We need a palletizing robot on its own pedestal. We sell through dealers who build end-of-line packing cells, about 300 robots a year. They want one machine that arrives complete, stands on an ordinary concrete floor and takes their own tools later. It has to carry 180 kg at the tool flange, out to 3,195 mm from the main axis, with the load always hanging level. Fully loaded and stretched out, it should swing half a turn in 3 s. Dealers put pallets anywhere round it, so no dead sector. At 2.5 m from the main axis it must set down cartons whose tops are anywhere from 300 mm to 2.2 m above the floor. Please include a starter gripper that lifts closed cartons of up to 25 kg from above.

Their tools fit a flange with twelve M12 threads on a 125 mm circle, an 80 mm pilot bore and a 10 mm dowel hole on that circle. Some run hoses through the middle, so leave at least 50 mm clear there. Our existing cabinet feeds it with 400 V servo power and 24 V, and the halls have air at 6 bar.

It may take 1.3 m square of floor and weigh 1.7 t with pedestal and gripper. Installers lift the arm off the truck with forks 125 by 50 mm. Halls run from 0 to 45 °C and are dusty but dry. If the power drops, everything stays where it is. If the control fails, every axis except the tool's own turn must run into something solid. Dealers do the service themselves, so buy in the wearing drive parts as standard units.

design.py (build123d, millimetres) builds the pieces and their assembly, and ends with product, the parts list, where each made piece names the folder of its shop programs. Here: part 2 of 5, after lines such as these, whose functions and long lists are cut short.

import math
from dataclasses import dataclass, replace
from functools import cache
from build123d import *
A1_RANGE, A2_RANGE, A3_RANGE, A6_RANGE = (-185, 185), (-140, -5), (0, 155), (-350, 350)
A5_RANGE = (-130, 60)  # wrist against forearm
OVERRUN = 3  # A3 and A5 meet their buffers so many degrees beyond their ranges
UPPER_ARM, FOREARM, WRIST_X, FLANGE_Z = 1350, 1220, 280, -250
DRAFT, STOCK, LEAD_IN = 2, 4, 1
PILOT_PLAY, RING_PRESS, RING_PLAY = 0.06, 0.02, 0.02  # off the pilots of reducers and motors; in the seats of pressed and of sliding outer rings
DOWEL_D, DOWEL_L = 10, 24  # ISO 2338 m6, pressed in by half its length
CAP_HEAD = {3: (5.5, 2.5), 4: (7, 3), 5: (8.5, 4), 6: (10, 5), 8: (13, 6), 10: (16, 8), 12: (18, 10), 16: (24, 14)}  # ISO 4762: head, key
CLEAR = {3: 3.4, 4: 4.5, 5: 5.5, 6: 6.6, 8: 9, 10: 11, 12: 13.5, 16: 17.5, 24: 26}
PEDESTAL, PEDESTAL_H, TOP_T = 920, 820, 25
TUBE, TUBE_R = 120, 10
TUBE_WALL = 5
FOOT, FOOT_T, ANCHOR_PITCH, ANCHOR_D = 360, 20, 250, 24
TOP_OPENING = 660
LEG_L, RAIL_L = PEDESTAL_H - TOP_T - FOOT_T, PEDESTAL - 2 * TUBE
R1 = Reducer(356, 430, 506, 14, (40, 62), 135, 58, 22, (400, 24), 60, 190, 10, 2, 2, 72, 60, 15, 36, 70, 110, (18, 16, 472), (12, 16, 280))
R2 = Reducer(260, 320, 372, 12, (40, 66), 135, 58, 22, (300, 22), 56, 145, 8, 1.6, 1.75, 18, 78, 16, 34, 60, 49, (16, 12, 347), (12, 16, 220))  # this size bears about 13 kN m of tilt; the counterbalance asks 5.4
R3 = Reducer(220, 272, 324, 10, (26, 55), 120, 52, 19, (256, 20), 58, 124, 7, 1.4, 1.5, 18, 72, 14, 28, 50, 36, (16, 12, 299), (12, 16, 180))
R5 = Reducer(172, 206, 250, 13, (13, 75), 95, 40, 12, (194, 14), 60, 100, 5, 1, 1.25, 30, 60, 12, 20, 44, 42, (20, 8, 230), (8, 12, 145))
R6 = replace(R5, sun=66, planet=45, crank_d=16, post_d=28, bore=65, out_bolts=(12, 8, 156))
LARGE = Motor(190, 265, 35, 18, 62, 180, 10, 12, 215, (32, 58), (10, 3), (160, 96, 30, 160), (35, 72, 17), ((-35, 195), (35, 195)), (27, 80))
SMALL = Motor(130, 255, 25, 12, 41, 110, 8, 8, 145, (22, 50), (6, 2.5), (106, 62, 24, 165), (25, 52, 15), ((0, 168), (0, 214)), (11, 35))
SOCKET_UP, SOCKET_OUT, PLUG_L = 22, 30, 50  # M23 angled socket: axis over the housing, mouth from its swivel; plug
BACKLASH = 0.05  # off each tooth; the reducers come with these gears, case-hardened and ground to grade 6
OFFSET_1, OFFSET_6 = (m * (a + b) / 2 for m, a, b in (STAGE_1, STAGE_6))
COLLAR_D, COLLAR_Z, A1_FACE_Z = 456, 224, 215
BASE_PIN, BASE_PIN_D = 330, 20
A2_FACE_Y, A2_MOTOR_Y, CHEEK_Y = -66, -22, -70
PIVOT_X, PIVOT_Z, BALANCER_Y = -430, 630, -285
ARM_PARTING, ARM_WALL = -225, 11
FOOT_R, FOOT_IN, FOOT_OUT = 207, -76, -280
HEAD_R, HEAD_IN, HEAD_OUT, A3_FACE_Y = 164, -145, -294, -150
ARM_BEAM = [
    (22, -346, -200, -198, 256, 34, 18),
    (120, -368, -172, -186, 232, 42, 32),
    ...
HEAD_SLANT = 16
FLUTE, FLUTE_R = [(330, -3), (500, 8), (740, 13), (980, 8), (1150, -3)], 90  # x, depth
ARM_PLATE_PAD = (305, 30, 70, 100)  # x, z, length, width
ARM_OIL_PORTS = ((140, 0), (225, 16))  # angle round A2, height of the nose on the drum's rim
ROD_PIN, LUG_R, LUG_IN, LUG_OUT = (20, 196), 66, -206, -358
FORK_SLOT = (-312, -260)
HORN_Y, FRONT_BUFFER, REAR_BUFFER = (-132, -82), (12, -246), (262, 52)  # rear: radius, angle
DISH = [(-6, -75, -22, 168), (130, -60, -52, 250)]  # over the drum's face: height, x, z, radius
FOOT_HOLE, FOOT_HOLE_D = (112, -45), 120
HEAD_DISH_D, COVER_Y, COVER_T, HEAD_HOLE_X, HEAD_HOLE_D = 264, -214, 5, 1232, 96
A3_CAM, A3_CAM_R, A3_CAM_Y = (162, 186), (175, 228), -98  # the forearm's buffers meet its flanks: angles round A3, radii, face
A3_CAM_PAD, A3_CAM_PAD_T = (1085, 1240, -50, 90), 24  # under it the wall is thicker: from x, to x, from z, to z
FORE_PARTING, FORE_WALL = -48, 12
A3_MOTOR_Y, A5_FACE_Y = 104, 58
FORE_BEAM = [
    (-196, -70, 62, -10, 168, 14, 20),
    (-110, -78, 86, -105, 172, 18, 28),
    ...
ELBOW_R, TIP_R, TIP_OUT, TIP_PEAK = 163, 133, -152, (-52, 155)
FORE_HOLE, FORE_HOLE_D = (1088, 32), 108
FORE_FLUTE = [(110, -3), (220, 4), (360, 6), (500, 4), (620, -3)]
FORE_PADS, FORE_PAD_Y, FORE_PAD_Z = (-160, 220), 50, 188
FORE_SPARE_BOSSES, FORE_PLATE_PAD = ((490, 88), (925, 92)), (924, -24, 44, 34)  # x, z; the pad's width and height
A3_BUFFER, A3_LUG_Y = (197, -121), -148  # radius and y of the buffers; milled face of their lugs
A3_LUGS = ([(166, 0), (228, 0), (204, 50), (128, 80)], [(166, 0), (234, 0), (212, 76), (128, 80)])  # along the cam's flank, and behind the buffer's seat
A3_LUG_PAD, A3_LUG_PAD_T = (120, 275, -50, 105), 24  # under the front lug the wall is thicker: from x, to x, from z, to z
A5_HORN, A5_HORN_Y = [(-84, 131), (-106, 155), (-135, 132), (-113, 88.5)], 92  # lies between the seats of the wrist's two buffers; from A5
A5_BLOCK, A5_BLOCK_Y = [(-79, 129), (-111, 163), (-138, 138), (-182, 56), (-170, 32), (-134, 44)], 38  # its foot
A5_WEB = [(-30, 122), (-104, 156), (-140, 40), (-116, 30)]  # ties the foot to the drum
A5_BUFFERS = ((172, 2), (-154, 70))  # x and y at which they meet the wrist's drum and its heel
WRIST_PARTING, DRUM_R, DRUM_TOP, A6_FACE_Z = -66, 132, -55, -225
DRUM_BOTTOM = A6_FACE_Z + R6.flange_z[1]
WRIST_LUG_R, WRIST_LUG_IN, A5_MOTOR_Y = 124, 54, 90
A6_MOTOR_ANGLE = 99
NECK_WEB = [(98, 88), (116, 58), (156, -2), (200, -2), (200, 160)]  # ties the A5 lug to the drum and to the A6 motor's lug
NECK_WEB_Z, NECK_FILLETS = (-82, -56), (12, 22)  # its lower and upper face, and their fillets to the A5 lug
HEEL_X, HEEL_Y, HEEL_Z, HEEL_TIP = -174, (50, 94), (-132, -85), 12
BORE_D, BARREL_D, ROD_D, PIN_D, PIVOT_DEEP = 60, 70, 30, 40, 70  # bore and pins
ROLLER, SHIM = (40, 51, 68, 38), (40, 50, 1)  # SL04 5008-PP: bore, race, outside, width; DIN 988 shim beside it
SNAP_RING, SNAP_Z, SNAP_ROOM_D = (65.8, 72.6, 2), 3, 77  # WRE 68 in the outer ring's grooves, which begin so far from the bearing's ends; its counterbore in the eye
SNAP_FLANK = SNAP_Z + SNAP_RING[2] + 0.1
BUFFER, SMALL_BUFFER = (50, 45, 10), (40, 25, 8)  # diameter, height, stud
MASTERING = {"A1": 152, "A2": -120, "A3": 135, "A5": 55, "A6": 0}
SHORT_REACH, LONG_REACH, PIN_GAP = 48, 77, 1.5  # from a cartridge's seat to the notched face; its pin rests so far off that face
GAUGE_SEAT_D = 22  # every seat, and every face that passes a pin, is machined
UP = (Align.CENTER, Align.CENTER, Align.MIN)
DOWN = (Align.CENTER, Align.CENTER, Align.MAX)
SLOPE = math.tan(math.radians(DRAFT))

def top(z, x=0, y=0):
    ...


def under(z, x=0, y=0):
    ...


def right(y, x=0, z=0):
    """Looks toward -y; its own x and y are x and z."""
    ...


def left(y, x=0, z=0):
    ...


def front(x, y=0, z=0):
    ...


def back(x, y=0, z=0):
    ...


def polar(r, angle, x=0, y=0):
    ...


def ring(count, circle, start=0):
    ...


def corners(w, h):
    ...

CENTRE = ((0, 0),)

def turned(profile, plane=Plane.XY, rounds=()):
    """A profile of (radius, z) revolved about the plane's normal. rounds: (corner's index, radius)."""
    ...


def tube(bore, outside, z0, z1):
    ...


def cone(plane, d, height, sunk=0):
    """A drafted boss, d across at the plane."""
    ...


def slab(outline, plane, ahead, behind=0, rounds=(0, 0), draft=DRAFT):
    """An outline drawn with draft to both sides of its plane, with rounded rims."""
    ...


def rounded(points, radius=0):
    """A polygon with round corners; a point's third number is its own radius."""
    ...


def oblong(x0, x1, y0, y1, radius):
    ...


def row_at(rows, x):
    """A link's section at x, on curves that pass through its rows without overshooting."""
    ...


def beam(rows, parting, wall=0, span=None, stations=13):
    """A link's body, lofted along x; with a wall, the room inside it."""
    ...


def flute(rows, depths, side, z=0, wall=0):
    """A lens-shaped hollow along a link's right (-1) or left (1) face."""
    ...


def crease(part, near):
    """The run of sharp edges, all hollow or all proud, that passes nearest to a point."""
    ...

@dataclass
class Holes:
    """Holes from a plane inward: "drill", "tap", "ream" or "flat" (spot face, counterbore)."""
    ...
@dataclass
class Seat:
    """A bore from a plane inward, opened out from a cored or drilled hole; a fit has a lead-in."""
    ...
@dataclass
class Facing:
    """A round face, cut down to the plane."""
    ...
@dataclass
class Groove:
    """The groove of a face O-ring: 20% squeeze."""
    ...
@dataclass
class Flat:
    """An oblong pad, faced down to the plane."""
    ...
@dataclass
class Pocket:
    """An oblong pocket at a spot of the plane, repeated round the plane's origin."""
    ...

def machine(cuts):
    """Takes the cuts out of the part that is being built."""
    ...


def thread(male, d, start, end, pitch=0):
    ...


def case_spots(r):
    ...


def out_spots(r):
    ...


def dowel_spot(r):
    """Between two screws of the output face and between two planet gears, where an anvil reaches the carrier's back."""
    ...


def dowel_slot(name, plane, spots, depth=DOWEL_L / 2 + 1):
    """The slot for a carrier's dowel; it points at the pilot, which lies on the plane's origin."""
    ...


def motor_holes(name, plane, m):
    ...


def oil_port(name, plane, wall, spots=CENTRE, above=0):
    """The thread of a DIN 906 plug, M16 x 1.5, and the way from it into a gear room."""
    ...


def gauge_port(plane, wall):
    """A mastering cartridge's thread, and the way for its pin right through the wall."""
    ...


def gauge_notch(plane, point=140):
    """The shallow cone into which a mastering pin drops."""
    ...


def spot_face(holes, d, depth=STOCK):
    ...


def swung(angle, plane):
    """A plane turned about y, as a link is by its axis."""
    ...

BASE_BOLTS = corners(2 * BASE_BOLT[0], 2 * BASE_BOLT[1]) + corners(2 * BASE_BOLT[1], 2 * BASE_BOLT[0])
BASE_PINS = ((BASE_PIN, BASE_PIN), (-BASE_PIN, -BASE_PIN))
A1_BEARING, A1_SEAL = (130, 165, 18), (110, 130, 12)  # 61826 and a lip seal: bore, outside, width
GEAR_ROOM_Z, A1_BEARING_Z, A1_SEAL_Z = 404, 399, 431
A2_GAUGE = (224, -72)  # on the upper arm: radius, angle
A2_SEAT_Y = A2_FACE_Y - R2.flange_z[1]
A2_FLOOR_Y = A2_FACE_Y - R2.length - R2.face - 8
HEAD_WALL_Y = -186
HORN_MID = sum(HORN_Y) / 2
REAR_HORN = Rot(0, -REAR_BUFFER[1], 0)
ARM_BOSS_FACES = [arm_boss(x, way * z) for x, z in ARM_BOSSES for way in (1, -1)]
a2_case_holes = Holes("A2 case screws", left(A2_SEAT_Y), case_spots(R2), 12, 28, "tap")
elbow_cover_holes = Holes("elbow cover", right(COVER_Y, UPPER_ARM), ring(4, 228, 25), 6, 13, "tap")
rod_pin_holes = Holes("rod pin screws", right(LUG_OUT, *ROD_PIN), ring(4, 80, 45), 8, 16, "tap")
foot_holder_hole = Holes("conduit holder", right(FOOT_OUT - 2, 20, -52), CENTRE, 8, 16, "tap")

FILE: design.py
buffer_holes = [
    Holes("front buffer", back(FRONT_BUFFER[0], HORN_MID, FRONT_BUFFER[1]), CENTRE, 10, 18, "tap", above=3),
    Holes("rear buffer", Plane(REAR_HORN * top(0, REAR_BUFFER[0], HORN_MID).location), CENTRE, 10, 18, "tap", above=3),
]
a2_oil = [cut for angle, nose in ARM_OIL_PORTS for cut in oil_port("A2", Plane(Rot(0, -angle, 0) * front(FOOT_R + nose - 1.5, -190).location), 46 + nose, above=1)]
A3_GAUGE_R = HEAD_R + 20
a2_gauge = gauge_port(right(CHEEK_Y - LONG_REACH, *polar(*A2_GAUGE)), HORN_Y[1] - CHEEK_Y + LONG_REACH)
a3_gauge = gauge_port(right(ARM_PARTING, UPPER_ARM + A3_GAUGE_R), LONG_REACH - 5)
ROD_BOSS_Y = BALANCER_Y + ROLLER[3] / 2 + SHIM[2]
arm_earth_holes = Holes("earth screws", right(FOOT_OUT - 2), ((45, -112), (10, -132)), 8, 16, "tap")  # one for each wire
a3_groove = Groove("A3 face seal", left(A3_FACE_Y, UPPER_ARM))
UPPER_ARM_CUTS = [
    Facing("foot rim", left(FOOT_IN), 2 * FOOT_R + 10, R2.flange - 10),
    Seat("A2 flange room", left(FOOT_IN), R2.flange + 8, FOOT_IN - A2_SEAT_Y, R2.body - 16, False),
    Seat("A2 case seat", left(A2_SEAT_Y), R2.body, 26, R2.body - 14),
    a2_case_holes,
    Facing("head face", left(HEAD_IN, UPPER_ARM), 2 * HEAD_R + 10),
    Seat("A3 carrier seat", left(HEAD_IN, UPPER_ARM), R3.out, HEAD_IN - A3_FACE_Y),
    a3_groove,
    Holes("A3 carrier screws", left(A3_FACE_Y, UPPER_ARM), out_spots(R3), CLEAR[16], A3_FACE_Y - HEAD_WALL_Y + STOCK, through=True),
    dowel_slot("A3", left(A3_FACE_Y, UPPER_ARM), dowel_spot(R3)),
    Facing("rod pin boss", rod_pin_holes.plane, 126),
    Seat("rod pin shoulder", rod_pin_holes.plane, 56, FORK_SLOT[0] - LUG_OUT + 1),
    Facing("inner rod pin boss", right(ROD_BOSS_Y, *ROD_PIN), 54, PIN_D - 8),
    Seat("rod pin end", right(ROD_BOSS_Y, *ROD_PIN), PIN_D, 21),
    Seat("cover seat", right(COVER_Y - STOCK, UPPER_ARM), HEAD_DISH_D - 7, STOCK, 190, False),
    Holes("A3 screw seats", right(HEAD_WALL_Y - 3, UPPER_ARM), out_spots(R3), 25, 3, "flat"),
    elbow_cover_holes,
    rod_pin_holes,
    *(spot_face(gauge[0], GAUGE_SEAT_D) for gauge in (a2_gauge, a3_gauge)),
    *(spot_face(hole, 32) for hole in (foot_holder_hole, arm_earth_holes)),
    foot_holder_hole,
    arm_earth_holes,
]
ARM_INNER_FACES = [left(round(row_at(ARM_BEAM, face.origin.X)[2]) + 2, face.origin.X, face.origin.Z) for face in ARM_BOSS_FACES]
ARM_FIXTURE = [Holes("fixture", face, CENTRE, 6, A3_CAM_PAD_T + 6, through=True) for face in ARM_BOSS_FACES + ARM_INNER_FACES]  # through the inner wall too
UPPER_ARM_JIG = buffer_holes + a2_gauge + a3_gauge + a2_oil + [Holes("accessory threads", face, CENTRE, 8, 20, "tap", True) for face in ARM_BOSS_FACES]


def horn_outlines():
    """The two horns that carry the A2 buffers."""
    x, z = FRONT_BUFFER
    r = REAR_BUFFER[0]
    rear = [(r - 80, 0, 0), (r + 32, 0, 8), (r + 32, -40, 20), (r - 90, -100, 0)]
    return [rounded([(x, z + 60, 0), (x, z - 34, 6), (x + 75, z - 6, 80), (x + 150, z + 125, 0)]), Rot(0, 0, REAR_BUFFER[1]) * rounded(rear[::-1])]


def dish(more=0):
    """The scoop where the beam ends on the foot's drum."""
    return Solid.make_loft([Wire.make_circle(r + more, right(FOOT_OUT - h + more / 2, x, z).rotated((0, 180, 0))) for h, x, z, r in DISH], ruled=True)


def fork_slot(more=0):
    """The room in which the balancer's rod eye swings."""
    x, z = ROD_PIN[0] + more, ROD_PIN[1] - more
    outline = rounded([(-200, z - 70), (x - 8, z - 70, 4), (x + 2, z - 52, 4), (x + 50, z - 52, 36), (x + 60, z - 6), (x + 170, z + 50), (x + 170, z + 140), (-200, z + 140)], 15)
    return Solid.extrude(right(FORK_SLOT[1] + more) * outline.face(), (0, FORK_SLOT[0] - FORK_SLOT[1] - 2 * more, 0))


def a3_cam():
    """A sector on the arm's inner face, and the plinth that ties it to the head."""
    (a, b), (inner, outer), root = A3_CAM, A3_CAM_R, HEAD_IN - 25
    cam = rounded([polar(inner, a), polar(outer, a), polar(outer + 6, (a + b) / 2), polar(outer, b), polar(inner, b)], 6)
    plinth = rounded([polar(HEAD_R - 10, a - 20), polar(outer - 8, a - 3), polar(outer - 8, b + 3), polar(HEAD_R - 10, b + 20)], 10)
    return [slab(outline, right(root, UPPER_ARM), 0, y - root, (0, 3), 1.1) for outline, y in ((cam, A3_CAM_Y), (plinth, A3_LUG_Y - STOCK))]


@cache
def upper_arm_skin():
    part = right(ARM_PARTING)
    inner, outer = ARM_PARTING - FOOT_IN - STOCK, ARM_PARTING - FOOT_OUT
    x, z = ROD_PIN
    with BuildPart() as skin:
        add(beam(ARM_BEAM, ARM_PARTING))
        add(flute(ARM_BEAM, FLUTE, -1), mode=Mode.SUBTRACT)
        fillet(crease(skin.part, (FLUTE[2][0], ARM_BEAM[4][1], 0)), 30)
        add(dish(), mode=Mode.SUBTRACT)
        add(turned([(0, inner), (FOOT_R + inner * SLOPE, inner), (FOOT_R, 0), (FOOT_R - 4, outer), (0, outer)], part, [(3, 36)]))
        inner, outer = ARM_PARTING - LUG_IN, ARM_PARTING - LUG_OUT + STOCK
        add(turned([(0, inner), (LUG_R - 3, inner), (LUG_R, 0), (LUG_R - 4, outer), (0, outer)], right(ARM_PARTING, x, z), [(1, 8), (3, 14)]))
        inner, outer = ARM_PARTING - HEAD_IN - STOCK, ARM_PARTING - HEAD_OUT + 60
        with BuildPart() as head:
            add(turned([(0, inner), (HEAD_R + inner * SLOPE, inner), (HEAD_R, 0), (HEAD_R - 6, outer), (0, outer)], right(ARM_PARTING, UPPER_ARM).rotated((0, 180, 0))))
            split(bisect_by=right(HEAD_OUT, UPPER_ARM).rotated((0, 0, HEAD_SLANT)), keep=Keep.BOTTOM)
            fillet(head.faces().filter_by(GeomType.PLANE).sort_by(Axis.Y)[0].edges(), 18)
        add(slab(rounded([(HEAD_R - 20, -19, 0), (A3_GAUGE_R + 16, -15, 12), (A3_GAUGE_R + 16, 15, 12), (HEAD_R - 20, 19, 0)]), right(ARM_PARTING, UPPER_ARM), 0, LONG_REACH - 5, (0, 5)))  # mastering nose
        for outline in horn_outlines():
            extrude(right(HORN_Y[1]) * outline, HORN_Y[1] - HORN_Y[0], dir=(0, -1, 0))
        for face in (*ARM_BOSS_FACES, *map(Plane, foot_holder_hole.places(STOCK) + arm_earth_holes.places(STOCK))):
            add(cone(face, 27, 0, 14))
        fillet(crease(skin.part, (FOOT_R, LUG_OUT, 0)), 14)  # rim of the scoop
        fillet([edge for face in ARM_BOSS_FACES for edge in crease(skin.part, face.offset(-8).origin)], 2.5)
        r, angle = A2_GAUGE
        add(slab(Rot(0, 0, angle) * oblong(FOOT_R - 18, r + 15, -15, 15, 14), right(HORN_Y[0] + 1), HORN_Y[0] + 1 - CHEEK_Y + LONG_REACH + STOCK, rounds=(2, 0)))
        add(cone(a3_gauge[0].plane.offset(STOCK), GAUGE_SEAT_D + 4, 0, STOCK + 1))
        add(a3_cam())
        x, z, w, h = ARM_PLATE_PAD
        a, b = (Vector(end, row_at(ARM_BEAM, end)[1], z) for end in (x - w / 2, x + w / 2))
        add(slab(square(w, h, 8), Plane((a + b) / 2, b - a, (b - a).cross(Vector(0, 0, 1))).offset(-6), 10, rounds=(2, 0), draft=12))
        angle, nose = ARM_OIL_PORTS[1]
        r = FOOT_R + nose
        add(slab(Rot(0, 0, angle) * rounded([(r - 30, -46, 0), (r, -18), (r, 18), (r - 30, 46, 0)], 14), part, 12, 62, (5, 5)))
    return skin.part


@cache
def upper_arm_cores():
    """The beam's hollow with its cable holes and the elbow's dish, the A2 gear room, and the fork for the rod eye."""
    with BuildPart() as hollow:
        add(beam(ARM_BEAM, ARM_PARTING, ARM_WALL, (72, 1275), 12))
        add(flute(ARM_BEAM, FLUTE, -1, wall=ARM_WALL), mode=Mode.SUBTRACT)
        add(dish(ARM_WALL + 2), mode=Mode.SUBTRACT)
        add(fork_slot(ARM_WALL), mode=Mode.SUBTRACT)
        add(turned([(0, 0), (FOOT_R - 18, 0), (FOOT_R - 20, 166), (100, 204), (0, 204)], right(FOOT_IN), [(2, 20)]), mode=Mode.SUBTRACT)
        add(cone(right(HEAD_IN, UPPER_ARM), HEAD_DISH_D + 30, 220), mode=Mode.SUBTRACT)
        add(slab(oblong(*A3_CAM_PAD, 30), right(ARM_BEAM[7][2] + 10), A3_CAM_PAD_T + 10, rounds=(10, 0)), mode=Mode.SUBTRACT)
        add(cone(right(FOOT_OUT, *FOOT_HOLE), FOOT_HOLE_D, 170))
        add(cone(right(COVER_Y - 8, HEAD_HOLE_X), HEAD_HOLE_D, 150))
        add(cone(left(A3_CAM_Y - 16, *polar(sum(A3_CAM_R) / 2, sum(A3_CAM) / 2, UPPER_ARM)), 30, 0, 80))
        r, step = HEAD_DISH_D / 2, HEAD_WALL_Y - COVER_Y + STOCK
        add(turned([(0, -14), (56, -14), (72, 3), (107, 3), (108, step), (r, step), (r - 3, 176), (0, 176)], right(HEAD_WALL_Y, UPPER_ARM), [(1, 10), (3, 2.5)]))
    with BuildPart() as gears:
        r, big, seat = R2.body / 2, R2.flange / 2, A2_SEAT_Y + STOCK
        add(turned([(0, FOOT_IN + 50), (big - 2, FOOT_IN + 50), (big, FOOT_IN), (big - 2, seat), (r - STOCK, seat), (r - STOCK, A2_SEAT_Y - 20), (r + 3, A2_SEAT_Y - 24), (r + 3, A2_FLOOR_Y + 3), (r - 70, FOOT_OUT + 26), (0, FOOT_OUT + 26)], left(0), [(7, 8), (8, 40)]))
    with BuildPart() as fork:
        add(fork_slot())
        add(cone(right(FORK_SLOT[1], *ROD_PIN), 52, 8, 1), mode=Mode.SUBTRACT)
        add(cone(left(FORK_SLOT[1] - 12, *ROD_PIN), PIN_D - 8, 25))
    return [hollow.part, gears.part, fork.part]


def make_upper_arm():
    with BuildPart() as arm:
        add(upper_arm_skin())
        add(upper_arm_cores(), mode=Mode.SUBTRACT)
        machine(ARM_FIXTURE + UPPER_ARM_CUTS + UPPER_ARM_JIG)
    return arm.part


# ================================================================ forearm
A3_SEAT_Y, A5_SEAT_Y = A3_FACE_Y + R3.flange_z[1], A5_FACE_Y - R5.flange_z[1]
A5_FLOOR_Y = -122


def fore_boss(x, z):
    return right(round(row_at(FORE_BEAM, x)[1]) - 8, x, z)


def a3_buffer_seat(a3, flank, way):
    """Where the buffer stands that meets this flank of the upper arm's cam."""
    r, y = A3_BUFFER
    return swung(-a3 - flank, Plane((r, y, way * BUFFER[1]), (1, 0, 0), (0, 0, -way)))


def a5_buffer_seat(a5, x, y, z):
    """Where the buffer stands that meets the wrist's upper face at this point."""
    return Plane(Pos(FOREARM) * swung(a5, under(z + SMALL_BUFFER[1], x, y)).location)


def a3_lugs(inward=0):
    """The outlines of the lugs that carry the A3 buffers."""
    return [Rot(0, 0, a3 + flank) * Pos(-inward, -way * inward / 8) * rounded([(u, way * (BUFFER[1] - 1 + v)) for u, v in lug][::way], 7) for (a3, flank, way), lug in zip(A3_STOPS, A3_LUGS)]


A3_STOPS = [(A3_RANGE[0] - OVERRUN, A3_CAM[0], -1), (A3_RANGE[1] + OVERRUN, A3_CAM[1], 1)]
A5_GAUGE = (-135, -106)  # on the wrist
a3_buffer_holes = [Holes("A3 buffer", a3_buffer_seat(*stop), CENTRE, BUFFER[2], 18, "tap", above=3) for stop in A3_STOPS]
a5_buffer_holes = [
    Holes("A5 buffer", a5_buffer_seat(a5, *spot, z), CENTRE, SMALL_BUFFER[2], 13, "tap", above=3)
    for a5, spot, z in zip((A5_RANGE[0] - OVERRUN, A5_RANGE[1] + OVERRUN), A5_BUFFERS, (DRUM_TOP, HEEL_Z[1]))
]
a3_notch = gauge_notch(right(A3_LUG_Y, *polar(A3_GAUGE_R, MASTERING["A3"])))
a5_notch = gauge_notch(Plane(Pos(FOREARM) * swung(MASTERING["A5"], left(A5_MOTOR_Y - SHORT_REACH, *A5_GAUGE)).location))
a3_case_holes = Holes("A3 case screws", right(A3_SEAT_Y), case_spots(R3), 12, 30, "tap")
a5_case_holes = Holes("A5 case screws", left(A5_SEAT_Y, FOREARM), case_spots(R5), 8, 20, "tap")
a3_motor_holes = motor_holes("A3", left(A3_MOTOR_Y), LARGE)
elbow_bracket_holes = Holes("elbow bracket", fore_boss(230, 100), ring(2, 36), 8, 16, "tap")
fore_clamp_holes = [Holes("conduit clamp", fore_boss(x, z), CENTRE, 8, 16, "tap") for x, z in ((425, 78), (965, 68))]
fore_earth_hole = Holes("earth screw", fore_boss(270, 8), CENTRE, 8, 16, "tap")
fore_spare_holes = [Holes("accessory thread", fore_boss(*spot), CENTRE, 8, 16, "tap") for spot in FORE_SPARE_BOSSES]
wrist_bracket_holes = Holes("wrist bracket", right(TIP_OUT - 12, FOREARM + 62, -5), ring(2, 36, 90), 8, 16, "tap")
a5_oil = [Holes("A5 oil plugs", right(TIP_OUT + 12, FOREARM), (polar(66, 68), polar(68, 236)), 16, 19, "tap", True, fine=1.5)]
a3_oil = oil_port("A3", top(168, 0, 0), 32, above=3) + oil_port("A3 drain", under(-161, 0, 0), 26, above=2)
fore_pad_holes = [Holes("load pad", top(FORE_PAD_Z, x, -5), ring(2, 50, 90), 8, 16, "tap") for x in FORE_PADS]
FORE_BOSSES = [(elbow_bracket_holes, 62), (wrist_bracket_holes, 62), *((holes, 32) for holes in (fore_earth_hole, *fore_spare_holes, *fore_clamp_holes))]
FOREARM_CUTS = [
    Facing("A3 case face", right(A3_SEAT_Y), 2 * ELBOW_R + 10, R3.body - 20),
    Seat("A3 case seat", right(A3_SEAT_Y), R3.body, 26, R3.body - 14),
    a3_case_holes,
    *(Facing(f"{holes.name} boss", holes.plane, d + 6) for holes, d in FORE_BOSSES),
    *(holes for holes, _ in FORE_BOSSES),
    Holes("oil plug wells", right(TIP_OUT - 24, FOREARM), a5_oil[0].spots, 32, 36, "flat"),
    *a5_oil,
    Facing("A3 motor face", left(A3_MOTOR_Y), 270, 160),
    Seat("A3 motor pilot", left(A3_MOTOR_Y), LARGE.pilot, LARGE.pilot_h + 1, 160),
    a3_motor_holes,
    Facing("A5 case face", left(A5_SEAT_Y, FOREARM), 2 * TIP_R + 2, R5.body - 20),
    Seat("A5 case seat", left(A5_SEAT_Y, FOREARM), R5.body, 42, R5.body - 16),
    a5_case_holes,
    *(Flat("load pad", holes.plane, 70, 130) for holes in fore_pad_holes),
    *fore_pad_holes,
    *a3_oil[:2],
    *(Facing("buffer lug", right(A3_LUG_Y, *list(lug.face().center())[:2]), 150) for lug in a3_lugs()),
    spot_face(a5_notch, 24),
    a3_notch,
    a5_notch,
]
FOREARM_JIG = a3_oil[2:] + a3_buffer_holes + a5_buffer_holes

@cache
def forearm_skin():
    seat, tip = FORE_PARTING - A3_SEAT_Y + STOCK, FORE_PARTING - A5_SEAT_Y - STOCK
    with BuildPart() as skin:
        add(beam(FORE_BEAM, FORE_PARTING, stations=17))
        add(flute(FORE_BEAM, FORE_FLUTE, 1), mode=Mode.SUBTRACT)
        fillet(crease(skin.part, (FORE_FLUTE[2][0], FORE_BEAM[4][2], 0)), 40)
        add(turned([(0, -126), (ELBOW_R - 5, -126), (ELBOW_R + 1, 0), (ELBOW_R - 1, seat), (0, seat)], right(FORE_PARTING), [(1, 24)]))
        add(cone(left(A3_MOTOR_Y + STOCK), 250, 0, 40))
        add(turned([(0, tip), (TIP_R - 2, tip), (TIP_R, 0), (TIP_R - 5, FORE_PARTING - TIP_OUT), (0, FORE_PARTING - TIP_OUT)], right(FORE_PARTING, FOREARM), [(3, 30)]))
        for x in FORE_PADS:
            add(slab(oblong(x - 28, x + 28, 120, FORE_PAD_Z + STOCK, 8), right(FORE_PARTING), 8, FORE_PAD_Y - FORE_PARTING, (4, 4), 1.1))
        for holes, d in FORE_BOSSES:
            add(cone(holes.plane.offset(STOCK), d, 0, 36))
        with BuildSketch(top(-200)):  # the tail leans in from the parting
            x = FORE_BEAM[0][0]
            add(rounded([(x + 1, FORE_PARTING), (x + 9, FORE_PARTING + 160), (x - 20, FORE_PARTING + 160), (x - 20, FORE_PARTING - 60), (x + 4, FORE_PARTING - 60)]))
        extrude(amount=400, mode=Mode.SUBTRACT)
        for near in ((x, 0, 80), (0, A3_MOTOR_Y - 14, 0)):  # tail, motor boss
            fillet(crease(skin.part, near), 8)
        fillet([edge for holes, _ in FORE_BOSSES for edge in crease(skin.part, holes.plane.offset(-10).origin)], 4)
        for inward, y in ((0, A3_LUG_Y - STOCK), (24, A3_SEAT_Y + 3)):  # the buffers' lugs, each with a web to the drum
            for lug in a3_lugs(inward):
                add(slab(lug, right(FORE_PARTING), FORE_PARTING - y, 20, (3, 3), 1.1))
        for outline, y in ((A5_WEB, A5_SEAT_Y - 3), (A5_BLOCK, A5_BLOCK_Y), (A5_HORN, A5_HORN_Y)):
            add(slab(rounded(outline, 6), right(FORE_PARTING, FOREARM), 0, y - FORE_PARTING, (0, 3), 1.1))
        add(slab(rounded([(-250, 122), (10, 118), TIP_PEAK, *A5_BLOCK[:2]], 6), right(FORE_PARTING, FOREARM), 14, 8, (3, 3), 1.1))  # the crest beside them
        add(cone(a5_notch.plane.offset(STOCK), 18, 0, 12))
        x, z, w, h = FORE_PLATE_PAD
        add(slab(square(w, h, 6), fore_boss(x, z).offset(-14), 11))
    return skin.part


@cache
def forearm_cores():
    """The beam's hollow with its two prints, and the gear rooms of A3 and A5."""
    with BuildPart() as hollow:
        add(beam(FORE_BEAM, FORE_PARTING, FORE_WALL, (80, 1146), 12))
        add(flute(FORE_BEAM, FORE_FLUTE, 1, wall=FORE_WALL), mode=Mode.SUBTRACT)
        for holes, d in FORE_BOSSES:
            add(cone(Plane(holes.plane.offset(-30).origin, z_dir=(0, 1, 0)), d - 6, 0, 20), mode=Mode.SUBTRACT)
        add(turned([(0, 0), (ELBOW_R + 2, 0), (ELBOW_R, 42), (ELBOW_R - 11, 52), (ELBOW_R - 11, 200), (0, 200)], left(A3_SEAT_Y).rotated((0, 180, 0))), mode=Mode.SUBTRACT)
        add(slab(oblong(*A3_LUG_PAD, 30), right(FORE_BEAM[3][1] - 10), 0, A3_LUG_PAD_T + 10, (0, 10)), mode=Mode.SUBTRACT)
        add(cone(right(-84, *FORE_HOLE), FORE_HOLE_D + 6, 160))
        add(turned([(0, 0), (TIP_R - 2, 0), (TIP_R - 4, 32), (TIP_R - 17, 44), (TIP_R - 17, 117), (0, 117)], right(A5_SEAT_Y, FOREARM), [(4, 35)]), mode=Mode.SUBTRACT)
        add(cone(right(-60, 290, -58), 64, 100))  # second print
    with BuildPart() as elbow:
        r, y = R3.body / 2, A3_SEAT_Y
        add(turned([(0, y - 50), (r - STOCK - 2, y - 50), (r - STOCK, y), (r - STOCK, y + 20), (r + 3, y + 24), (r + 3, 40), (r - 20, 64), (86, 64), (82, A3_MOTOR_Y + 50), (0, A3_MOTOR_Y + 50)], left(0), [(5, 12), (6, 12)]))
        add(slab(rounded([(-178, 152), (-178, 10), (-60, 10), (-60, 152)], 20), right(-4), 48, 48, (12, 12)))
    with BuildPart() as tip:
        r, y = R5.body / 2 - STOCK, A5_SEAT_Y
        add(turned([(0, y + 50), (r - 2, y + 50), (r, y), (r, y - 32), (r + 6, y - 38), (r + 6, A5_FLOOR_Y), (0, A5_FLOOR_Y)], left(0, FOREARM), [(5, 24)]))
    return [hollow.part, elbow.part, tip.part]


def make_forearm():
    with BuildPart() as forearm:
        add(forearm_skin())
        add(forearm_cores(), mode=Mode.SUBTRACT)
        machine(FOREARM_CUTS + FOREARM_JIG)
    return forearm.part


# ================================================================ wrist housing
A6_MOTOR_AT = polar(OFFSET_6, A6_MOTOR_ANGLE, WRIST_X)
A6_BEARING, A6_SEAL = (80, 100, 10), (65, 80, 8)  # 61816 and a lip seal
A6_ROOM_Z, A6_BEARING_Z = -82, -84
A5_CARRIER = right(A5_FACE_Y).rotated((0, 180, 0))


def drum_side(angle, z):
    return Plane(Pos(WRIST_X) * Rot(0, 0, angle) * front(DRUM_R - 1.5, 0, z).location)


a6_case_holes = Holes("A6 case screws", under(DRUM_BOTTOM, WRIST_X), case_spots(R6), 8, 20, "tap")
a5_motor_holes = motor_holes("A5", left(A5_MOTOR_Y), SMALL)
a6_motor_holes = motor_holes("A6", top(DRUM_TOP, *A6_MOTOR_AT), SMALL)
a5_screw_seats = Holes("A5 screw seats", left(A5_MOTOR_Y), out_spots(R5), 25, 15.5, "flat")
A5_WASHER = (13, 24, 2.5)  # ISO 7089, 300 HV: 125 MPa on the casting
wrist_clamp_hole = Holes("cable clamp", top(DRUM_TOP, WRIST_X - 44, -84), CENTRE, 8, 16, "tap")
union_hole = Holes("rotary union", top(DRUM_TOP, WRIST_X), ((0, 57),), 4, 12, "tap")
ejector_holes = Holes("ejector", top(DRUM_TOP, WRIST_X + 92), ring(2, 50, 90), 4, 12, "tap")
a5_gauge = gauge_port(left(A5_MOTOR_Y, *A5_GAUGE), A5_MOTOR_Y - HEEL_Y[0])
a6_oil = oil_port("A6", top(DRUM_TOP, WRIST_X), DRUM_TOP - A6_ROOM_Z + 1, (polar(76, -80),))
a6_level = oil_port("A6 level", drum_side(36, -94), 30, above=1.5)  # the oil stands half way up the teeth of pinion and wheel
a5_groove = Groove("A5 face seal", A5_CARRIER)
WRIST_CUTS = [
    Facing("A6 case face", a6_case_holes.plane, 2 * DRUM_R + 6, R6.body - 20),
    Seat("A6 case seat", a6_case_holes.plane, R6.body, A6_ROOM_Z - DRUM_BOTTOM, 60),
    Seat("centre gear bearing", under(A6_ROOM_Z, WRIST_X), A6_BEARING[1] + RING_PLAY, A6_BEARING_Z + A6_BEARING[2] - A6_ROOM_Z, 60),
    Seat("bearing relief", under(A6_BEARING_Z + A6_BEARING[2], WRIST_X), 93, 2, 60, False),
    a6_case_holes,
    Facing("drum top", top(DRUM_TOP, WRIST_X), 2 * DRUM_R + 4, 60, 8),
    Facing("A6 motor face", a6_motor_holes.plane, 190, 90),
    Seat("A6 motor pilot", a6_motor_holes.plane, SMALL.pilot, 60),
    Seat("tube seal", top(DRUM_TOP, WRIST_X), A6_SEAL[1], A6_SEAL[2], 60),
    a6_motor_holes,
    wrist_clamp_hole,
    ejector_holes,
    union_hole,
    *a6_oil,
    Facing("A5 motor face", left(A5_MOTOR_Y), 2 * WRIST_LUG_R - 20, stock=7),
    Seat("A5 motor pilot", left(A5_MOTOR_Y), SMALL.pilot, SMALL.pilot_h + 1),
    Seat("input gear way", left(A5_MOTOR_Y - SMALL.pilot_h - 1), 50, 38, fit=False),
    Pocket("heel face", left(A5_MOTOR_Y + 7, -WRIST_LUG_R - 46, HEEL_Z[1] + 20), 82, 40, 11, A5_MOTOR_Y + 8 - HEEL_Y[0]),
    a5_screw_seats,
    Holes("A5 carrier screws", left(A5_MOTOR_Y - a5_screw_seats.depth), out_spots(R5), CLEAR[12], 29, through=True),
    a5_motor_holes,
    spot_face(a5_gauge[0], 24),
    *a5_gauge,
    Facing("A5 cheek", right(WRIST_LUG_IN), R5.flange + 8, 48, 7),
    Seat("A5 carrier seat", right(WRIST_LUG_IN), R5.out, A5_FACE_Y - WRIST_LUG_IN, 48),
    a5_groove,
    dowel_slot("A5", A5_CARRIER, dowel_spot(R5)),
]


@cache
def wrist_skin():
    r, z, high, low = WRIST_LUG_R, WRIST_PARTING, DRUM_TOP + STOCK, DRUM_BOTTOM - STOCK
    y0, y1 = WRIST_LUG_IN - 6, A5_MOTOR_Y + 6
    with BuildPart() as skin:
        side = rounded([(-r - 4, z, 0), (-66, low + 8, 34), (WRIST_X - 60, low + 8, 0), (WRIST_X - 60, high - 7.5, 0), (154, high - 7.5, 0), (102, r, 116), (-r + 3, r, 116)])
        extrude(right(y1 + 1) * side, y1 - y0 + 2, dir=(0, -1, 0))
        fillet([e for f in skin.faces().filter_by(Axis.Y) for e in f.edges()], 14)
        with BuildSketch(front(-200)):  # the lug's draft
            add(rounded([(y0, z), (y0 + 2, low), (y1 - 2, low), (y1, z), (y1 - 3.5, r + 2), (y0 + 3.5, r + 2)]))
        extrude(amount=600, mode=Mode.INTERSECT)
        with BuildPart() as web:
            add(skin.part)
            add(tube(0, 2 * WRIST_X, *NECK_WEB_Z))
            for level, radius in zip(NECK_WEB_Z, NECK_FILLETS):
                fillet(crease(web.part, (0, y1, level)), radius)
            add(slab(rounded(NECK_WEB, 8), top(z), -z, z - low), mode=Mode.INTERSECT)
        with BuildPart() as drum:
            add(turned([(0, low), (DRUM_R - 3, low), (DRUM_R, z), (DRUM_R - 0.5, high), (0, high)], top(0, WRIST_X)))
            add(slab(oblong(-70, 70, -90, 70, 34), top(z, *A6_MOTOR_AT), high - z, z - low - 22, (0, 24)))
            fillet(crease(drum.part, (A6_MOTOR_AT[0], DRUM_R, low + 22)), 14)  # the motor's lug blends into the drum
        with BuildPart():  # the heel meets a buffer and holds the A5 cartridge
            add(slab(oblong(HEEL_X, 60 - r, *HEEL_Y, 8), top(z), STOCK, z - HEEL_Z[0], (2, 6)))
            split(bisect_by=top(HEEL_Z[1] - HEEL_TIP, HEEL_X).rotated((0, 40, 0)))
    return skin.part


@cache
def wrist_cores():
    r = R6.body / 2 - STOCK
    with BuildPart() as gears:
        add(turned([(0, DRUM_BOTTOM - 40), (r - 2, DRUM_BOTTOM - 40), (r, DRUM_BOTTOM), (r - 2, A6_ROOM_Z - STOCK), (36, A6_ROOM_Z - STOCK), (33, DRUM_TOP + 35), (0, DRUM_TOP + 35)], top(0, WRIST_X), [(3, 6)]))
        add(turned([(0, -56), (SMALL.pilot / 2 - 3, -56), (SMALL.pilot / 2 - 6, 35), (0, 35)], a6_motor_holes.plane, [(1, 5)]))
        add(plate(square(40, 44, 8), 22, plane=top(DRUM_TOP - 54, WRIST_X).rotated((0, 0, A6_MOTOR_ANGLE)).shift_origin((*polar(r, A6_MOTOR_ANGLE, WRIST_X), DRUM_TOP - 54))))
    return [gears.part]


def make_wrist_housing():
    with BuildPart() as wrist:
        add(wrist_skin())
        add(wrist_cores(), mode=Mode.SUBTRACT)
        machine(WRIST_CUTS + a6_level)
    return wrist.part


# ================================================================ gears, reducers and motors
def gear_outline(module, teeth):
    """Involute teeth of 20 degrees, one of them on +x."""
    pitch, alpha = module * teeth / 2, math.radians(20)
    base, tip, root = pitch * math.cos(alpha), pitch + module, pitch - 1.25 * module
    low = max(base, root)

    def half(r):
        a = math.acos(base / max(r, base))
        return math.degrees((math.pi * module / 2 - BACKLASH) / (2 * pitch) + math.tan(alpha) - alpha - math.tan(a) + a)

    edges = []
    for k in range(teeth):
        mid = 360 * k / teeth
        for way in (-1, 1):
            edges.append(Edge.make_three_point_arc(*(polar(r, mid + way * half(r)) for r in (low, (low + tip) / 2, tip))))
            if low > root:
                edges.append(Edge.make_line(polar(root, mid + way * half(low)), polar(low, mid + way * half(low))))
        edges.append(Edge.make_line(polar(tip, mid - half(tip)), polar(tip, mid + half(tip))))
        edges.append(Edge.make_line(polar(root, mid + half(low)), polar(root, mid + 360 / teeth - half(low))))
    return Face(Wire(edges))


def gear(module, teeth, z0, z1, turn=0):
    return Pos(0, 0, z0) * Rot(0, 0, turn) * Solid.extrude(gear_outline(module, teeth), (0, 0, z1 - z0))


def key(shaft_d, width, height, z0, z1):
    """A parallel key, or its keyway, on the +x side."""
    return Pos(shaft_d / 2 - 4, -width / 2, z0) * Solid.make_box(height + 4, width, z1 - z0)


def ring_groove(bore, z, cord, r):
    """Profile points of an O-ring's groove in a pilot of radius r: 20% squeeze."""
    return [(r, z - 0.7 * cord), (bore / 2 - 0.8 * cord, z - 0.7 * cord), (bore / 2 - 0.8 * cord, z + 0.7 * cord), (r, z + 0.7 * cord)]


def ring_size(d, cord):
    return round(d - 1.6 * cord, 1), cord


def make_o_ring(bore, cord):
    with BuildPart() as o_ring:
        Torus((bore + cord) / 2, cord / 2)
    return o_ring.part


CORD, CASE_GROOVE = 2.5, 11  # O-rings on the pilots of reducers and motors
HOLLOW = {R1: (A1_BEARING, A1_BEARING_Z - A1_FACE_Z), R6: (A6_BEARING, A6_BEARING_Z - A6_FACE_Z)}  # centre gear's bearings; the upper one's z
CENTRE_KEY, KEY_PLAY = (12, 3), 0.3


def disc_levels(r):
    return r.plate + 1.2, r.plate + 1.8 + r.disc


def hold_plate_z(r):
    return r.plate + 3 + 2 * r.disc


def cam_d(r):
    return r.crank_d + 4 * r.throw + 8


def carrier_holes(r):
    """The output face's threads and dowel hole."""
    size = r.out_bolts[1]
    return [Holes("output", under(0), out_spots(r), size, 1.75 * size + 1, "tap"), Holes("dowel", under(0), [(x, -y) for x, y in dowel_spot(r)], DOWEL_D, DOWEL_L / 2, "flat")]


def drain(r):
    """An upright reducer's drain, just over its output seal and between two case screws."""
    z = (r.case_z + 11 + r.plate - r.bearing[1]) / 2
    outside = (r.flange if z > r.flange_z[0] else r.body) / 2
    plane = Plane(Rot(0, 0, 108 * (r is R6)) * front(outside, 0, z).location)
    return [Holes("drain", plane, CENTRE, 10, 9, "tap", fine=1), Holes("drain way", plane.offset(-9), CENTRE, 5, outside - r.bearing[0] / 2 - 9, through=True)]


def make_reducer_case(r):
    body, seat, (z0, z1) = (r.body - PILOT_PLAY) / 2, r.bearing[0] / 2, r.flange_z
    skirt = [(body, r.case_z), (body, z0)] * (r.case_z < z0)
    with BuildPart() as case:
        outside = [*skirt, (r.flange / 2 - 1, z0), (r.flange / 2, z0 + 1), (r.flange / 2, z1), (body, z1), *ring_groove(r.body, z1 + CASE_GROOVE, CORD, body), (body, r.length - 1), (body - 1, r.length)]
        add(turned([(seat, r.case_z), *outside, (seat, r.length), (seat, hold_plate_z(r)), (r.pin_r, hold_plate_z(r)), (r.pin_r, r.plate), (seat, r.plate)]))
        with BuildSketch(top(r.plate)):  # ring pins
            with PolarLocations(r.pin_r, r.pins, 90):
                Circle(r.pin_d / 2)
        extrude(amount=hold_plate_z(r) - r.plate)
        machine([Holes("case screws", top(z1), case_spots(r), CLEAR[r.case_bolts[1]], z1 - z0, through=True)])
        if r in HOLLOW:
            machine(drain(r))
    return case.part


def ball_row(r):
    """Radius of a main bearing's ball circle, and of its balls."""
    section = (r.bearing[0] - r.out) / 2
    return r.out / 2 + 0.25 * section, 0.42 * section


def make_main_bearing(r):
    """Outer ring and ball row; the inner race is ground into the carrier."""
    circle, ball = ball_row(r)
    with BuildPart() as bearing:
        add(tube(2 * circle + ball, r.bearing[0], 0, r.bearing[1]))
        with Locations((0, 0, r.bearing[1] / 2)):
            Torus(circle, ball)  # the balls as one ring
    return bearing.part


def make_reducer_carrier(r):
    (circle, ball), pilot = ball_row(r), (r.out - PILOT_PLAY) / 2
    with BuildPart() as carrier:
        add(turned([(r.bore / 2, 0), (pilot - 1, 0), (pilot, 1), (pilot, r.plate), (r.bore / 2, r.plate)]))
        with BuildSketch(top(r.plate)):  # posts
            with PolarLocations(r.crank_r, 3, 60):
                Circle(r.post_d / 2)
        extrude(amount=hold_plate_z(r) - r.plate)
        add(tube(r.bore + 8 * (r in HOLLOW), r.out, hold_plate_z(r), r.length))
        add([tube(r.out - 12, r.out - 2, z, z + 1.1) for z in (r.plate, hold_plate_z(r) - 1.1)])  # thrust lands for the discs
        with Locations((0, 0, r.plate - r.bearing[1] / 2), (0, 0, hold_plate_z(r) + r.bearing[1] / 2)):
            Torus(circle, ball + 0.1, mode=Mode.SUBTRACT)
        machine([*carrier_holes(r), Holes("crank journals", top(r.length), ring(3, 2 * r.crank_r), r.crank_d + 0.06, r.length - r.plate + 10.1, "flat")])
        if r in HOLLOW:
            machine([Seat("centre bearing", top(r.length), *HOLLOW[r][0][1:], fit=False)])
    return carrier.part


def make_cycloid_disc(r):
    """One lobe fewer than the ring has pins; drawn for a crank that throws toward +y."""
    points = []
    for k in range(8 * (r.pins - 1)):
        t = 360 * k / (8 * (r.pins - 1))
        centre = Vector(polar(r.pin_r, t + 90)) - Vector(polar(r.throw, r.pins * t + 90))
        outward = Vector(polar(r.pin_r, t + 90)) - Vector(polar(r.throw * r.pins, r.pins * t + 90))
        points.append(centre - outward.normalized() * (r.pin_d / 2 + 0.2))
    with BuildPart() as disc:
        with BuildSketch():
            with BuildLine():
                for k in range(0, len(points), 2):
                    ThreePointArc(points[k - 1], points[k], points[k + 1])
            make_face()
            Circle(r.bore / 2 + r.throw + 1, mode=Mode.SUBTRACT)
            with PolarLocations(r.crank_r, 3):
                Circle(cam_d(r) / 2 + 0.03, mode=Mode.SUBTRACT)
            with PolarLocations(r.crank_r, 3, 60):
                Circle(r.post_d / 2 + r.throw + 0.5, mode=Mode.SUBTRACT)
        extrude(amount=r.disc / 2, both=True)
    return disc.part


def make_crankshaft(r):
    """Two opposed cams and the planet gear."""
    with BuildPart() as crank:  # needle cages and taper bearings are drawn in one with the shaft
        add(tube(0, r.crank_d, r.plate - 10, r.length + 2))
        for z, way in zip(disc_levels(r), (1, -1)):
            with Locations((0, way * r.throw, z - 0.28)):
                Cylinder(cam_d(r) / 2, r.disc + 0.56, align=UP)
        add(gear(r.module, r.planet, r.length + 2, r.length + 2 + r.face, 180 / r.planet * (1 - r.planet % 2)))
    return crank.part


def make_lip_seal(bore, outside, width):
    """The lip is drawn free, smaller than the shaft that it presses on."""
    r, big, lip = bore / 2, outside / 2, bore / 2 - min(1.3, 0.13 * width)
    with BuildPart() as seal:
        add(turned([(r + 1, 0), (big, 0), (big, width), (big - 2, width), (big - 2, 2), (r + 3, 2), (r + 2.5, width - 1), (lip, width - 1), (lip, width - 2.5)]))
    return seal.part


def hub_d(m):
    return m.shaft[0] + 14


def hub_screw(m):
    """The set screw opposite the key."""
    return Holes("set screw", back(-hub_d(m) / 2, 0, -m.pilot_h - 14), CENTRE, 6, 7, "tap", True)


def make_input_gear(r, m, reach):
    """Sits on the motor's shaft; its teeth begin reach from the motor's flange."""
    with BuildPart() as pinion:
        add(tube(0, hub_d(m), -m.shaft[1] - 10, -m.pilot_h - 4))
        add(tube(0, r.module * (r.sun - 3), -reach, -m.shaft[1] - 10))
        add(gear(r.module, r.sun, -reach - r.face, -reach))
        add([tube(0, m.shaft[0], -m.shaft[1], 0), key(m.shaft[0], m.key[0] + 0.04, m.key[1] + KEY_PLAY, -m.shaft[1], 0)], mode=Mode.SUBTRACT)
        machine([hub_screw(m)])
    return pinion.part


def wheel_seat(r):
    """From and to which z the wheel's hub sits on the hollow centre gear."""
    return r.length + r.face + 4, HOLLOW[r][1]


def make_centre_gear(r):
    (bore, _, width), z = HOLLOW[r]
    with BuildPart() as sleeve:
        add([tube(0, bore, r.length - width, z), tube(0, bore + 0.015, z, z + width)])  # k5 for the top bearing, whose outer ring slides in H7
        add(gear(r.module, r.sun, r.length, wheel_seat(r)[0]))
        add(key(bore, *CENTRE_KEY, wheel_seat(r)[0], z - 2))
        add(tube(0, r.bore + 4, 0, z + 2 * width), mode=Mode.SUBTRACT)
    return sleeve.part


def make_ball_bearing(bore, outside, width, play=0.04):
    """A sealed ball bearing inside a bought unit."""
    a, b = bore / 2 + 0.15 * (outside - bore), outside / 2 - 0.15 * (outside - bore)
    with BuildPart() as bearing:
        add(turned([((bore + play) / 2, 0), (a, 0), (a, 1), (b, 1), (b, 0), (outside / 2, 0), (outside / 2, width), (b, width), (b, width - 1), (a, width - 1), (a, width), ((bore + play) / 2, width)]))
    return bearing.part


def make_ring(bore, outside, width):
    """A bearing's inner or outer ring, or a washer."""
    with BuildPart() as part:
        add(tube(bore, outside, 0, width))
    return part.part


def make_roller_race():
    """The inner ring, whose two ribs take the thrust."""
    bore, race, _, width = ROLLER
    with BuildPart() as part:
        add(tube(bore, race + 4, 0, width))
        add(tube(race, race + 6, 3, width - 3), mode=Mode.SUBTRACT)
    return part.part


def make_roller_ring():
    """The outer ring with its grooves for grease and snap rings; rollers and seals stand back from both faces."""
    _, race, outside, width = ROLLER
    with BuildPart() as part:
        add([tube(race + 8, outside, 0.5, width - 0.5), tube(race + 0.04, outside, 3.05, width - 3.05)])
        add(tube(outside - 2, outside + 2, width / 2 - 2, width / 2 + 2), mode=Mode.SUBTRACT)
        add([tube(SNAP_RING[0], outside + 2, *span) for span in ((SNAP_Z, SNAP_FLANK), (width - SNAP_FLANK, width - SNAP_Z))], mode=Mode.SUBTRACT)
    return part.part


def make_snap_ring():
    with BuildPart() as part:
        add(make_ring(*SNAP_RING))
        with Locations((SNAP_RING[0] / 2, 0)):
            Box(16, 4, 10, mode=Mode.SUBTRACT)
    return part.part


def ball_track(bore, outside, width, play=0):
    """A deep-groove bearing's balls."""
    return Solid.make_torus((bore + outside) / 4, 0.15 * (outside - bore) + play, top(width / 2))  # as one ring


def make_inner_ring(bore, outside, width):
    with BuildPart() as part:
        add(tube(bore, bore + 0.3 * (outside - bore), 0, width))
        add(ball_track(bore, outside, width, 0.03), mode=Mode.SUBTRACT)
    return part.part


def make_outer_ring(bore, outside, width):
    """With the balls and shields, which stand back from both faces."""
    a, b = bore / 2 + 0.15 * (outside - bore) + 0.02, outside / 2 - 0.15 * (outside - bore)
    with BuildPart() as part:
        add(turned([(a, 1), (b, 1), (b, 0), (outside / 2, 0), (outside / 2, width), (b, width), (b, width - 1), (a, width - 1)]))
        add(ball_track(bore, outside, width))
    return part.part


PINION_Z = {LARGE: (-65, -35), SMALL: (-54, -34)}  # teeth, below the motor's flange
WHEEL_Z = {R1: (3, 28), R6: (6, 24)}  # teeth, above the hub's lower face
WHEEL_HUB = {R1: 144, R6: 90}


def pinion_profile(stage, m):
    """The blank: (radius, z) round from the bore's lower end."""
    (z0, z1), r, end, tip = PINION_Z[m], m.shaft[0] / 2, -m.pilot_h - 4, stage[0] * (stage[1] + 2) / 2
    return [(r, z0), (tip, z0), (tip, z1), (hub_d(m) / 2, z1), (hub_d(m) / 2, end), (r + 1, end), (r, end - 1)]


def wheel_profile(stage, r):
    (z0, z1), bore, hub, tip = WHEEL_Z[r], HOLLOW[r][0][0] / 2, WHEEL_HUB[r] / 2, stage[0] * (stage[2] + 2) / 2
    length = wheel_seat(r)[1] - wheel_seat(r)[0]
    return [(bore, 0.5), (bore + 0.5, 0), (hub, 0), (hub, z0), (tip, z0), (tip, z1), (hub, z1), (hub, length), (bore, length)]


def spur_gear(profile, module, teeth, span, keyway, cuts=()):
    with BuildPart() as wheel:
        add(turned([(min(r, module * (teeth - 4) / 2), z) for r, z in profile]))
        add(gear(module, teeth, *span) - tube(0, module * (teeth - 4) - 2, *span))
        add(keyway, mode=Mode.SUBTRACT)
        if cuts:
            machine(cuts)
    return wheel.part


def make_pinion(stage, m):
    return spur_gear(pinion_profile(stage, m), *stage[:2], PINION_Z[m], key(m.shaft[0], m.key[0], m.key[1] + KEY_PLAY, -80, 0), [hub_screw(m)])


def make_wheel(stage, r):
    return spur_gear(wheel_profile(stage, r), stage[0], stage[2], WHEEL_Z[r], key(HOLLOW[r][0][0], CENTRE_KEY[0], CENTRE_KEY[1] + KEY_PLAY, -1, 50))


def rear_bearing_z(m):
    return m.length - m.cap - m.bearing[2]


def make_motor_housing(m):
    end, r = m.length - m.cap, (m.pilot - PILOT_PLAY) / 2
    with BuildPart() as housing:
        with BuildSketch() as flange:
            Rectangle(m.side, m.side)
            chamfer(flange.vertices(), m.side / 16)
        extrude(amount=end)
        with BuildSketch(top(m.flange_t)):  # corner grooves for the screws
            with GridLocations(m.side + 2 * m.notch, m.side + 2 * m.notch, 2, 2):
                RectangleRounded(m.side, m.side, m.screw + 2)
        extrude(amount=end, mode=Mode.SUBTRACT)
        with BuildSketch(top(m.stator[2]), top(m.stator[3] - 16)):  # seams of the end shields
            Rectangle(2 * m.side, 2 * m.side)
            Rectangle(m.side - 3, m.side - 3, mode=Mode.SUBTRACT)
        extrude(amount=2, mode=Mode.SUBTRACT)
        add(turned([(0, -m.pilot_h), (r - 1, -m.pilot_h), (r, 1 - m.pilot_h), *ring_groove(m.pilot, -m.pilot_h / 2, CORD, r), (r, 0), (0, 0)]))
        machine([Holes("screws", top(m.flange_t), ring(4, m.circle, 45), CLEAR[m.screw], m.flange_t, through=True)])
        bore, seat, width = m.bearing
        add([tube(0, bore + 1, -20, 0), tube(0, seat, 0, end), tube(0, m.stator[0], width + 2, rear_bearing_z(m) - 2)], mode=Mode.SUBTRACT)
    return housing.part


def make_motor_cap(m):
    with BuildPart() as cap:
        with BuildSketch(top(m.length - m.cap)):
            RegularPolygon(m.notch * 1.36, 8, major_radius=False, rotation=22.5)
        extrude(amount=m.cap)
        chamfer(cap.faces().sort_by(Axis.Z)[-1].edges(), 5)
        add(tube(0, m.bearing[1], m.length - m.cap, m.length - 3), mode=Mode.SUBTRACT)
        for x, y in ring(4, 2.72 * m.notch - 22, 45):  # its screws' heads
            add(Pos(x, y, m.length) * make_cap_screw(5, 10))
        add(tube(0, 20, m.length, m.length + 4))  # the plug over the shaft's end
    return cap.part


def make_motor_stator(m):
    outside, bore, z0, z1 = m.stator
    with BuildPart() as stator:
        add(tube(bore, outside, z0 + 12, z1 - 12))
        add(turned([(bore / 2 + 3, z0 - 4), (outside / 2 - 5, z0 - 4), (outside / 2 - 5, z1 + 4), (bore / 2 + 3, z1 + 4)], rounds=[(k, 6) for k in range(4)]))  # windings
    return stator.part


def make_motor_rotor(m):
    d, length = m.shaft
    with BuildPart() as rotor:
        add(turned([(0, -length), (d / 2 - 1, -length), (d / 2, 1 - length), (d / 2, 0), (0, 0)]))
        add(key(d, *m.key, 2 - length, -m.pilot_h - 6))
        add(tube(0, m.bearing[0], -m.pilot_h - 4, m.length - 6))
        add(tube(0, m.bearing[0] + 6, m.bearing[2] + 0.1, rear_bearing_z(m) - 0.1))
        add(tube(0, m.stator[1] - 2, m.stator[2] + 12, m.stator[3] - 12))  # magnets
        add(tube(0, m.stator[0] - 30, rear_bearing_z(m) - 28, rear_bearing_z(m) - 24))  # brake disc
    return rotor.part


def make_motor_brake(m):
    z = rear_bearing_z(m)
    with BuildPart() as brake:
        add(tube(m.bearing[0] + 10, m.stator[0] - 12, z - 34, z - 2))
        add(tube(0, m.stator[0] - 27, z - 28.3, z - 23.7), mode=Mode.SUBTRACT)  # drawn released
    return brake.part


def make_resolver(m):
    with BuildPart() as resolver:
        add(tube(m.bearing[0] + 1, m.bearing[1], m.length - 20, m.length - 10))
        add(tube(m.bearing[0] + 5, m.bearing[1] - 8, m.length - 23, m.length - 7))
    return resolver.part


def make_motor_socket():
    """Angled M23 socket that swivels about z; its mouth looks along +x."""
    with BuildPart() as socket:
        Box(28, 28, 4, align=UP)
        add(turned([(0, 4), (13, 4), (13, SOCKET_UP + 14), (0, SOCKET_UP + 14)], rounds=[(2, 2)]))
        add(front(0, 0, SOCKET_UP).location * tube(0, 23, 0, SOCKET_OUT))
    return socket.part


def plug_thread(male):
    return [thread(male, 23, (SOCKET_OUT - 10, 0, SOCKET_UP), (SOCKET_OUT, 0, SOCKET_UP), 1)]


def make_motor_plug():
    with BuildPart() as plug:
        add(turned([(0, 0), (11.5, 0), (11.5, -10), (14, -10), (14, 10), (12.5, 11), (12.5, PLUG_L - 12), (10, PLUG_L - 10), (9, PLUG_L), (0, PLUG_L)], front(SOCKET_OUT, 0, SOCKET_UP)))
    return plug.part


# ================================================================ standard parts
@cache
def make_cap_screw(d, length):
    head, hex_key = CAP_HEAD[d]
    with BuildPart() as screw:
        add(turned([(0, -length), (d / 2 - 0.4, -length), (d / 2, 0.4 - length), (d / 2, 0), (head / 2, 0), (head / 2, 0.9 * d), (head / 2 - 0.1 * d, d), (0, d)]))
        with BuildSketch(top(d)):
            RegularPolygon(hex_key / 2, 6, major_radius=False)
        extrude(amount=-0.55 * d, mode=Mode.SUBTRACT)
    return screw.part


@cache
def make_set_screw(d, length):
    with BuildPart() as screw:  # also a DIN 906 plug, whose taper thread is drawn straight
        add(turned([(0, -length), (d / 2 - 0.6, -length), (d / 2, 0.6 - length), (d / 2, 0), (0, 0)]))
        with BuildSketch():
            RegularPolygon(d / 4, 6, major_radius=False)
        extrude(amount=-0.45 * length, mode=Mode.SUBTRACT)
    return screw.part


def make_fitting(d, length, across, height, *steps):
    """A stud below z = 0, a hexagon above it, and then round steps of (diameter, height)."""
    with BuildPart() as fitting:
        Cylinder(d / 2, length, align=DOWN)
        with BuildSketch():
            RegularPolygon(across / 2, 6, major_radius=False)
        extrude(amount=height)
        for size, high in steps:
            add(tube(0, size, height, height + high))
            height += high
    return fitting.part


def make_hex_bolt():
    """ISO 4017 M24 x 55."""
    with BuildPart() as bolt:
        add(make_fitting(24, 55, 36, 15))
        add(turned([(0, -55), (11.4, -55), (22, -44.4), (22, 12), (17.5, 15), (0, 15)]), mode=Mode.INTERSECT)
    return bolt.part


def make_hose_fitting(d, length, across, height, *steps, bore=6):
    with BuildPart() as fitting:
        add(make_fitting(d, length, across, height, *steps))
        Cylinder(bore / 2, 200, mode=Mode.SUBTRACT)
    return fitting.part


def make_lock_nut():
    """ISO 7040 M8."""
    with BuildPart() as nut:
        with BuildSketch():
            RegularPolygon(6.5, 6, major_radius=False)
        extrude(amount=6.8)
        add(turned([(0, 6.8), (6.1, 6.8), (5.2, 9.2), (0, 9.2)]))
        Cylinder(4, 20, mode=Mode.SUBTRACT)
    return nut.part


def make_lock_washer(bore, outside, height):
    """DIN 6797 A, drawn over its twisted teeth."""
    with BuildPart() as washer:
        with BuildSketch():
            Circle(outside / 2)
            Circle(bore / 2, mode=Mode.SUBTRACT)
            with PolarLocations(outside / 2, 8):
                Rectangle(0.24 * outside, 0.16 * outside, mode=Mode.SUBTRACT)
        extrude(amount=height)
    return washer.part


def make_cartridge(reach):
    """Its sprung pin is drawn at rest, in one with the stem."""
    end = PIN_GAP - reach
    with BuildPart() as cartridge:
        add(make_fitting(12, 10, 15, 6, (13, 18)))
        add(turned([(0, end), (2, end + 2), (2, end + 5), (5, end + 5), (5, -10), (0, -10)]))
    return cartridge.part


def make_grease_nipple():
    with BuildPart() as nipple:
        add(make_fitting(8, 5.5, 9, 3, (4.5, 3)))
        add(turned([(0, 6), (2.25, 6), (3.25, 7.5), (2, 10), (0, 10)]))
    return nipple.part


def make_throttle_plug():
    with BuildPart() as plug:
        add(make_set_screw(18, 10))
        Cylinder(THROTTLE_D / 2, 40, mode=Mode.SUBTRACT)
    return plug.part


def make_dowel():
    with BuildPart() as dowel:
        Cylinder(DOWEL_D / 2, DOWEL_L, align=UP)
        chamfer(dowel.edges().filter_by(GeomType.CIRCLE), 1)
    return dowel.part


def make_buffer(d, height, stud):
    with BuildPart() as buffer:
        add(turned([(0, -12), (stud / 2, -12), (stud / 2, 0), (d / 2, 0), (d / 2, height), (0, height)], rounds=[(4, d / 4)]))
    return buffer.part


# ================================================================ plain ways to build a piece
def plate(outline, thickness, cuts=(), plane=Plane.XY):
    with BuildPart() as part:
        extrude(plane * outline, thickness, dir=plane.z_dir)
        if cuts:
            machine(cuts)
    return part.part


def lathe_part(profile, cuts=()):
    with BuildPart() as part:
        add(turned(profile))
        if cuts:
            machine(cuts)
    return part.part


def pierced(outline, *holes):
    """An outline with round holes of (spots, diameter)."""
    with BuildSketch() as blank:
        add(outline)
        for spots, d in holes:
            with Locations(*spots):
                Circle(d / 2, mode=Mode.SUBTRACT)
    return blank.sketch


def square(w, h, radius):
    return oblong(-w / 2, w / 2, -h / 2, h / 2, radius)

# ================================================================ pedestal
TOP_PLATE_HOLES = [Holes("robot bolts", top(TOP_T), BASE_BOLTS, 24, TOP_T, "tap", True), Holes("locating pins", top(TOP_T), BASE_PINS, 16, TOP_T, "ream", True)]
LOCATING_PIN = [(0, -22), (7, -22), (8.015, -20), (8.015, 0), (BASE_PIN_D / 2 - 0.02, 0), (BASE_PIN_D / 2 - 0.02, 20), (7, 28), (0, 28)]
PIN_FLATS, PIN_FLATS_Z = 14, 3


def vent(length):
    return Holes("vent", top(TUBE / 2, length / 2), CENTRE, 6, TUBE_WALL, through=True)


def make_square_tube(length):
    with BuildPart() as part:
        with BuildSketch(Plane.YZ):
            RectangleRounded(TUBE, TUBE, TUBE_R)
            RectangleRounded(TUBE - 2 * TUBE_WALL, TUBE - 2 * TUBE_WALL, TUBE_R - TUBE_WALL, mode=Mode.SUBTRACT)
        extrude(amount=length)
        machine([vent(length)])
    return part.part


def make_leg():
    return make_square_tube(LEG_L)


def make_rail():
    return make_square_tube(RAIL_L)


def top_plate_outline():
    return pierced(square(PEDESTAL, PEDESTAL, TUBE_R), (CENTRE, TOP_OPENING))


def make_top_plate():
    return plate(top_plate_outline(), TOP_T, TOP_PLATE_HOLES)


def foot_outline():
    return pierced(square(FOOT, FOOT, 4), (corners(ANCHOR_PITCH, ANCHOR_PITCH), ANCHOR_D))


def make_foot_plate():
    return plate(foot_outline(), FOOT_T)
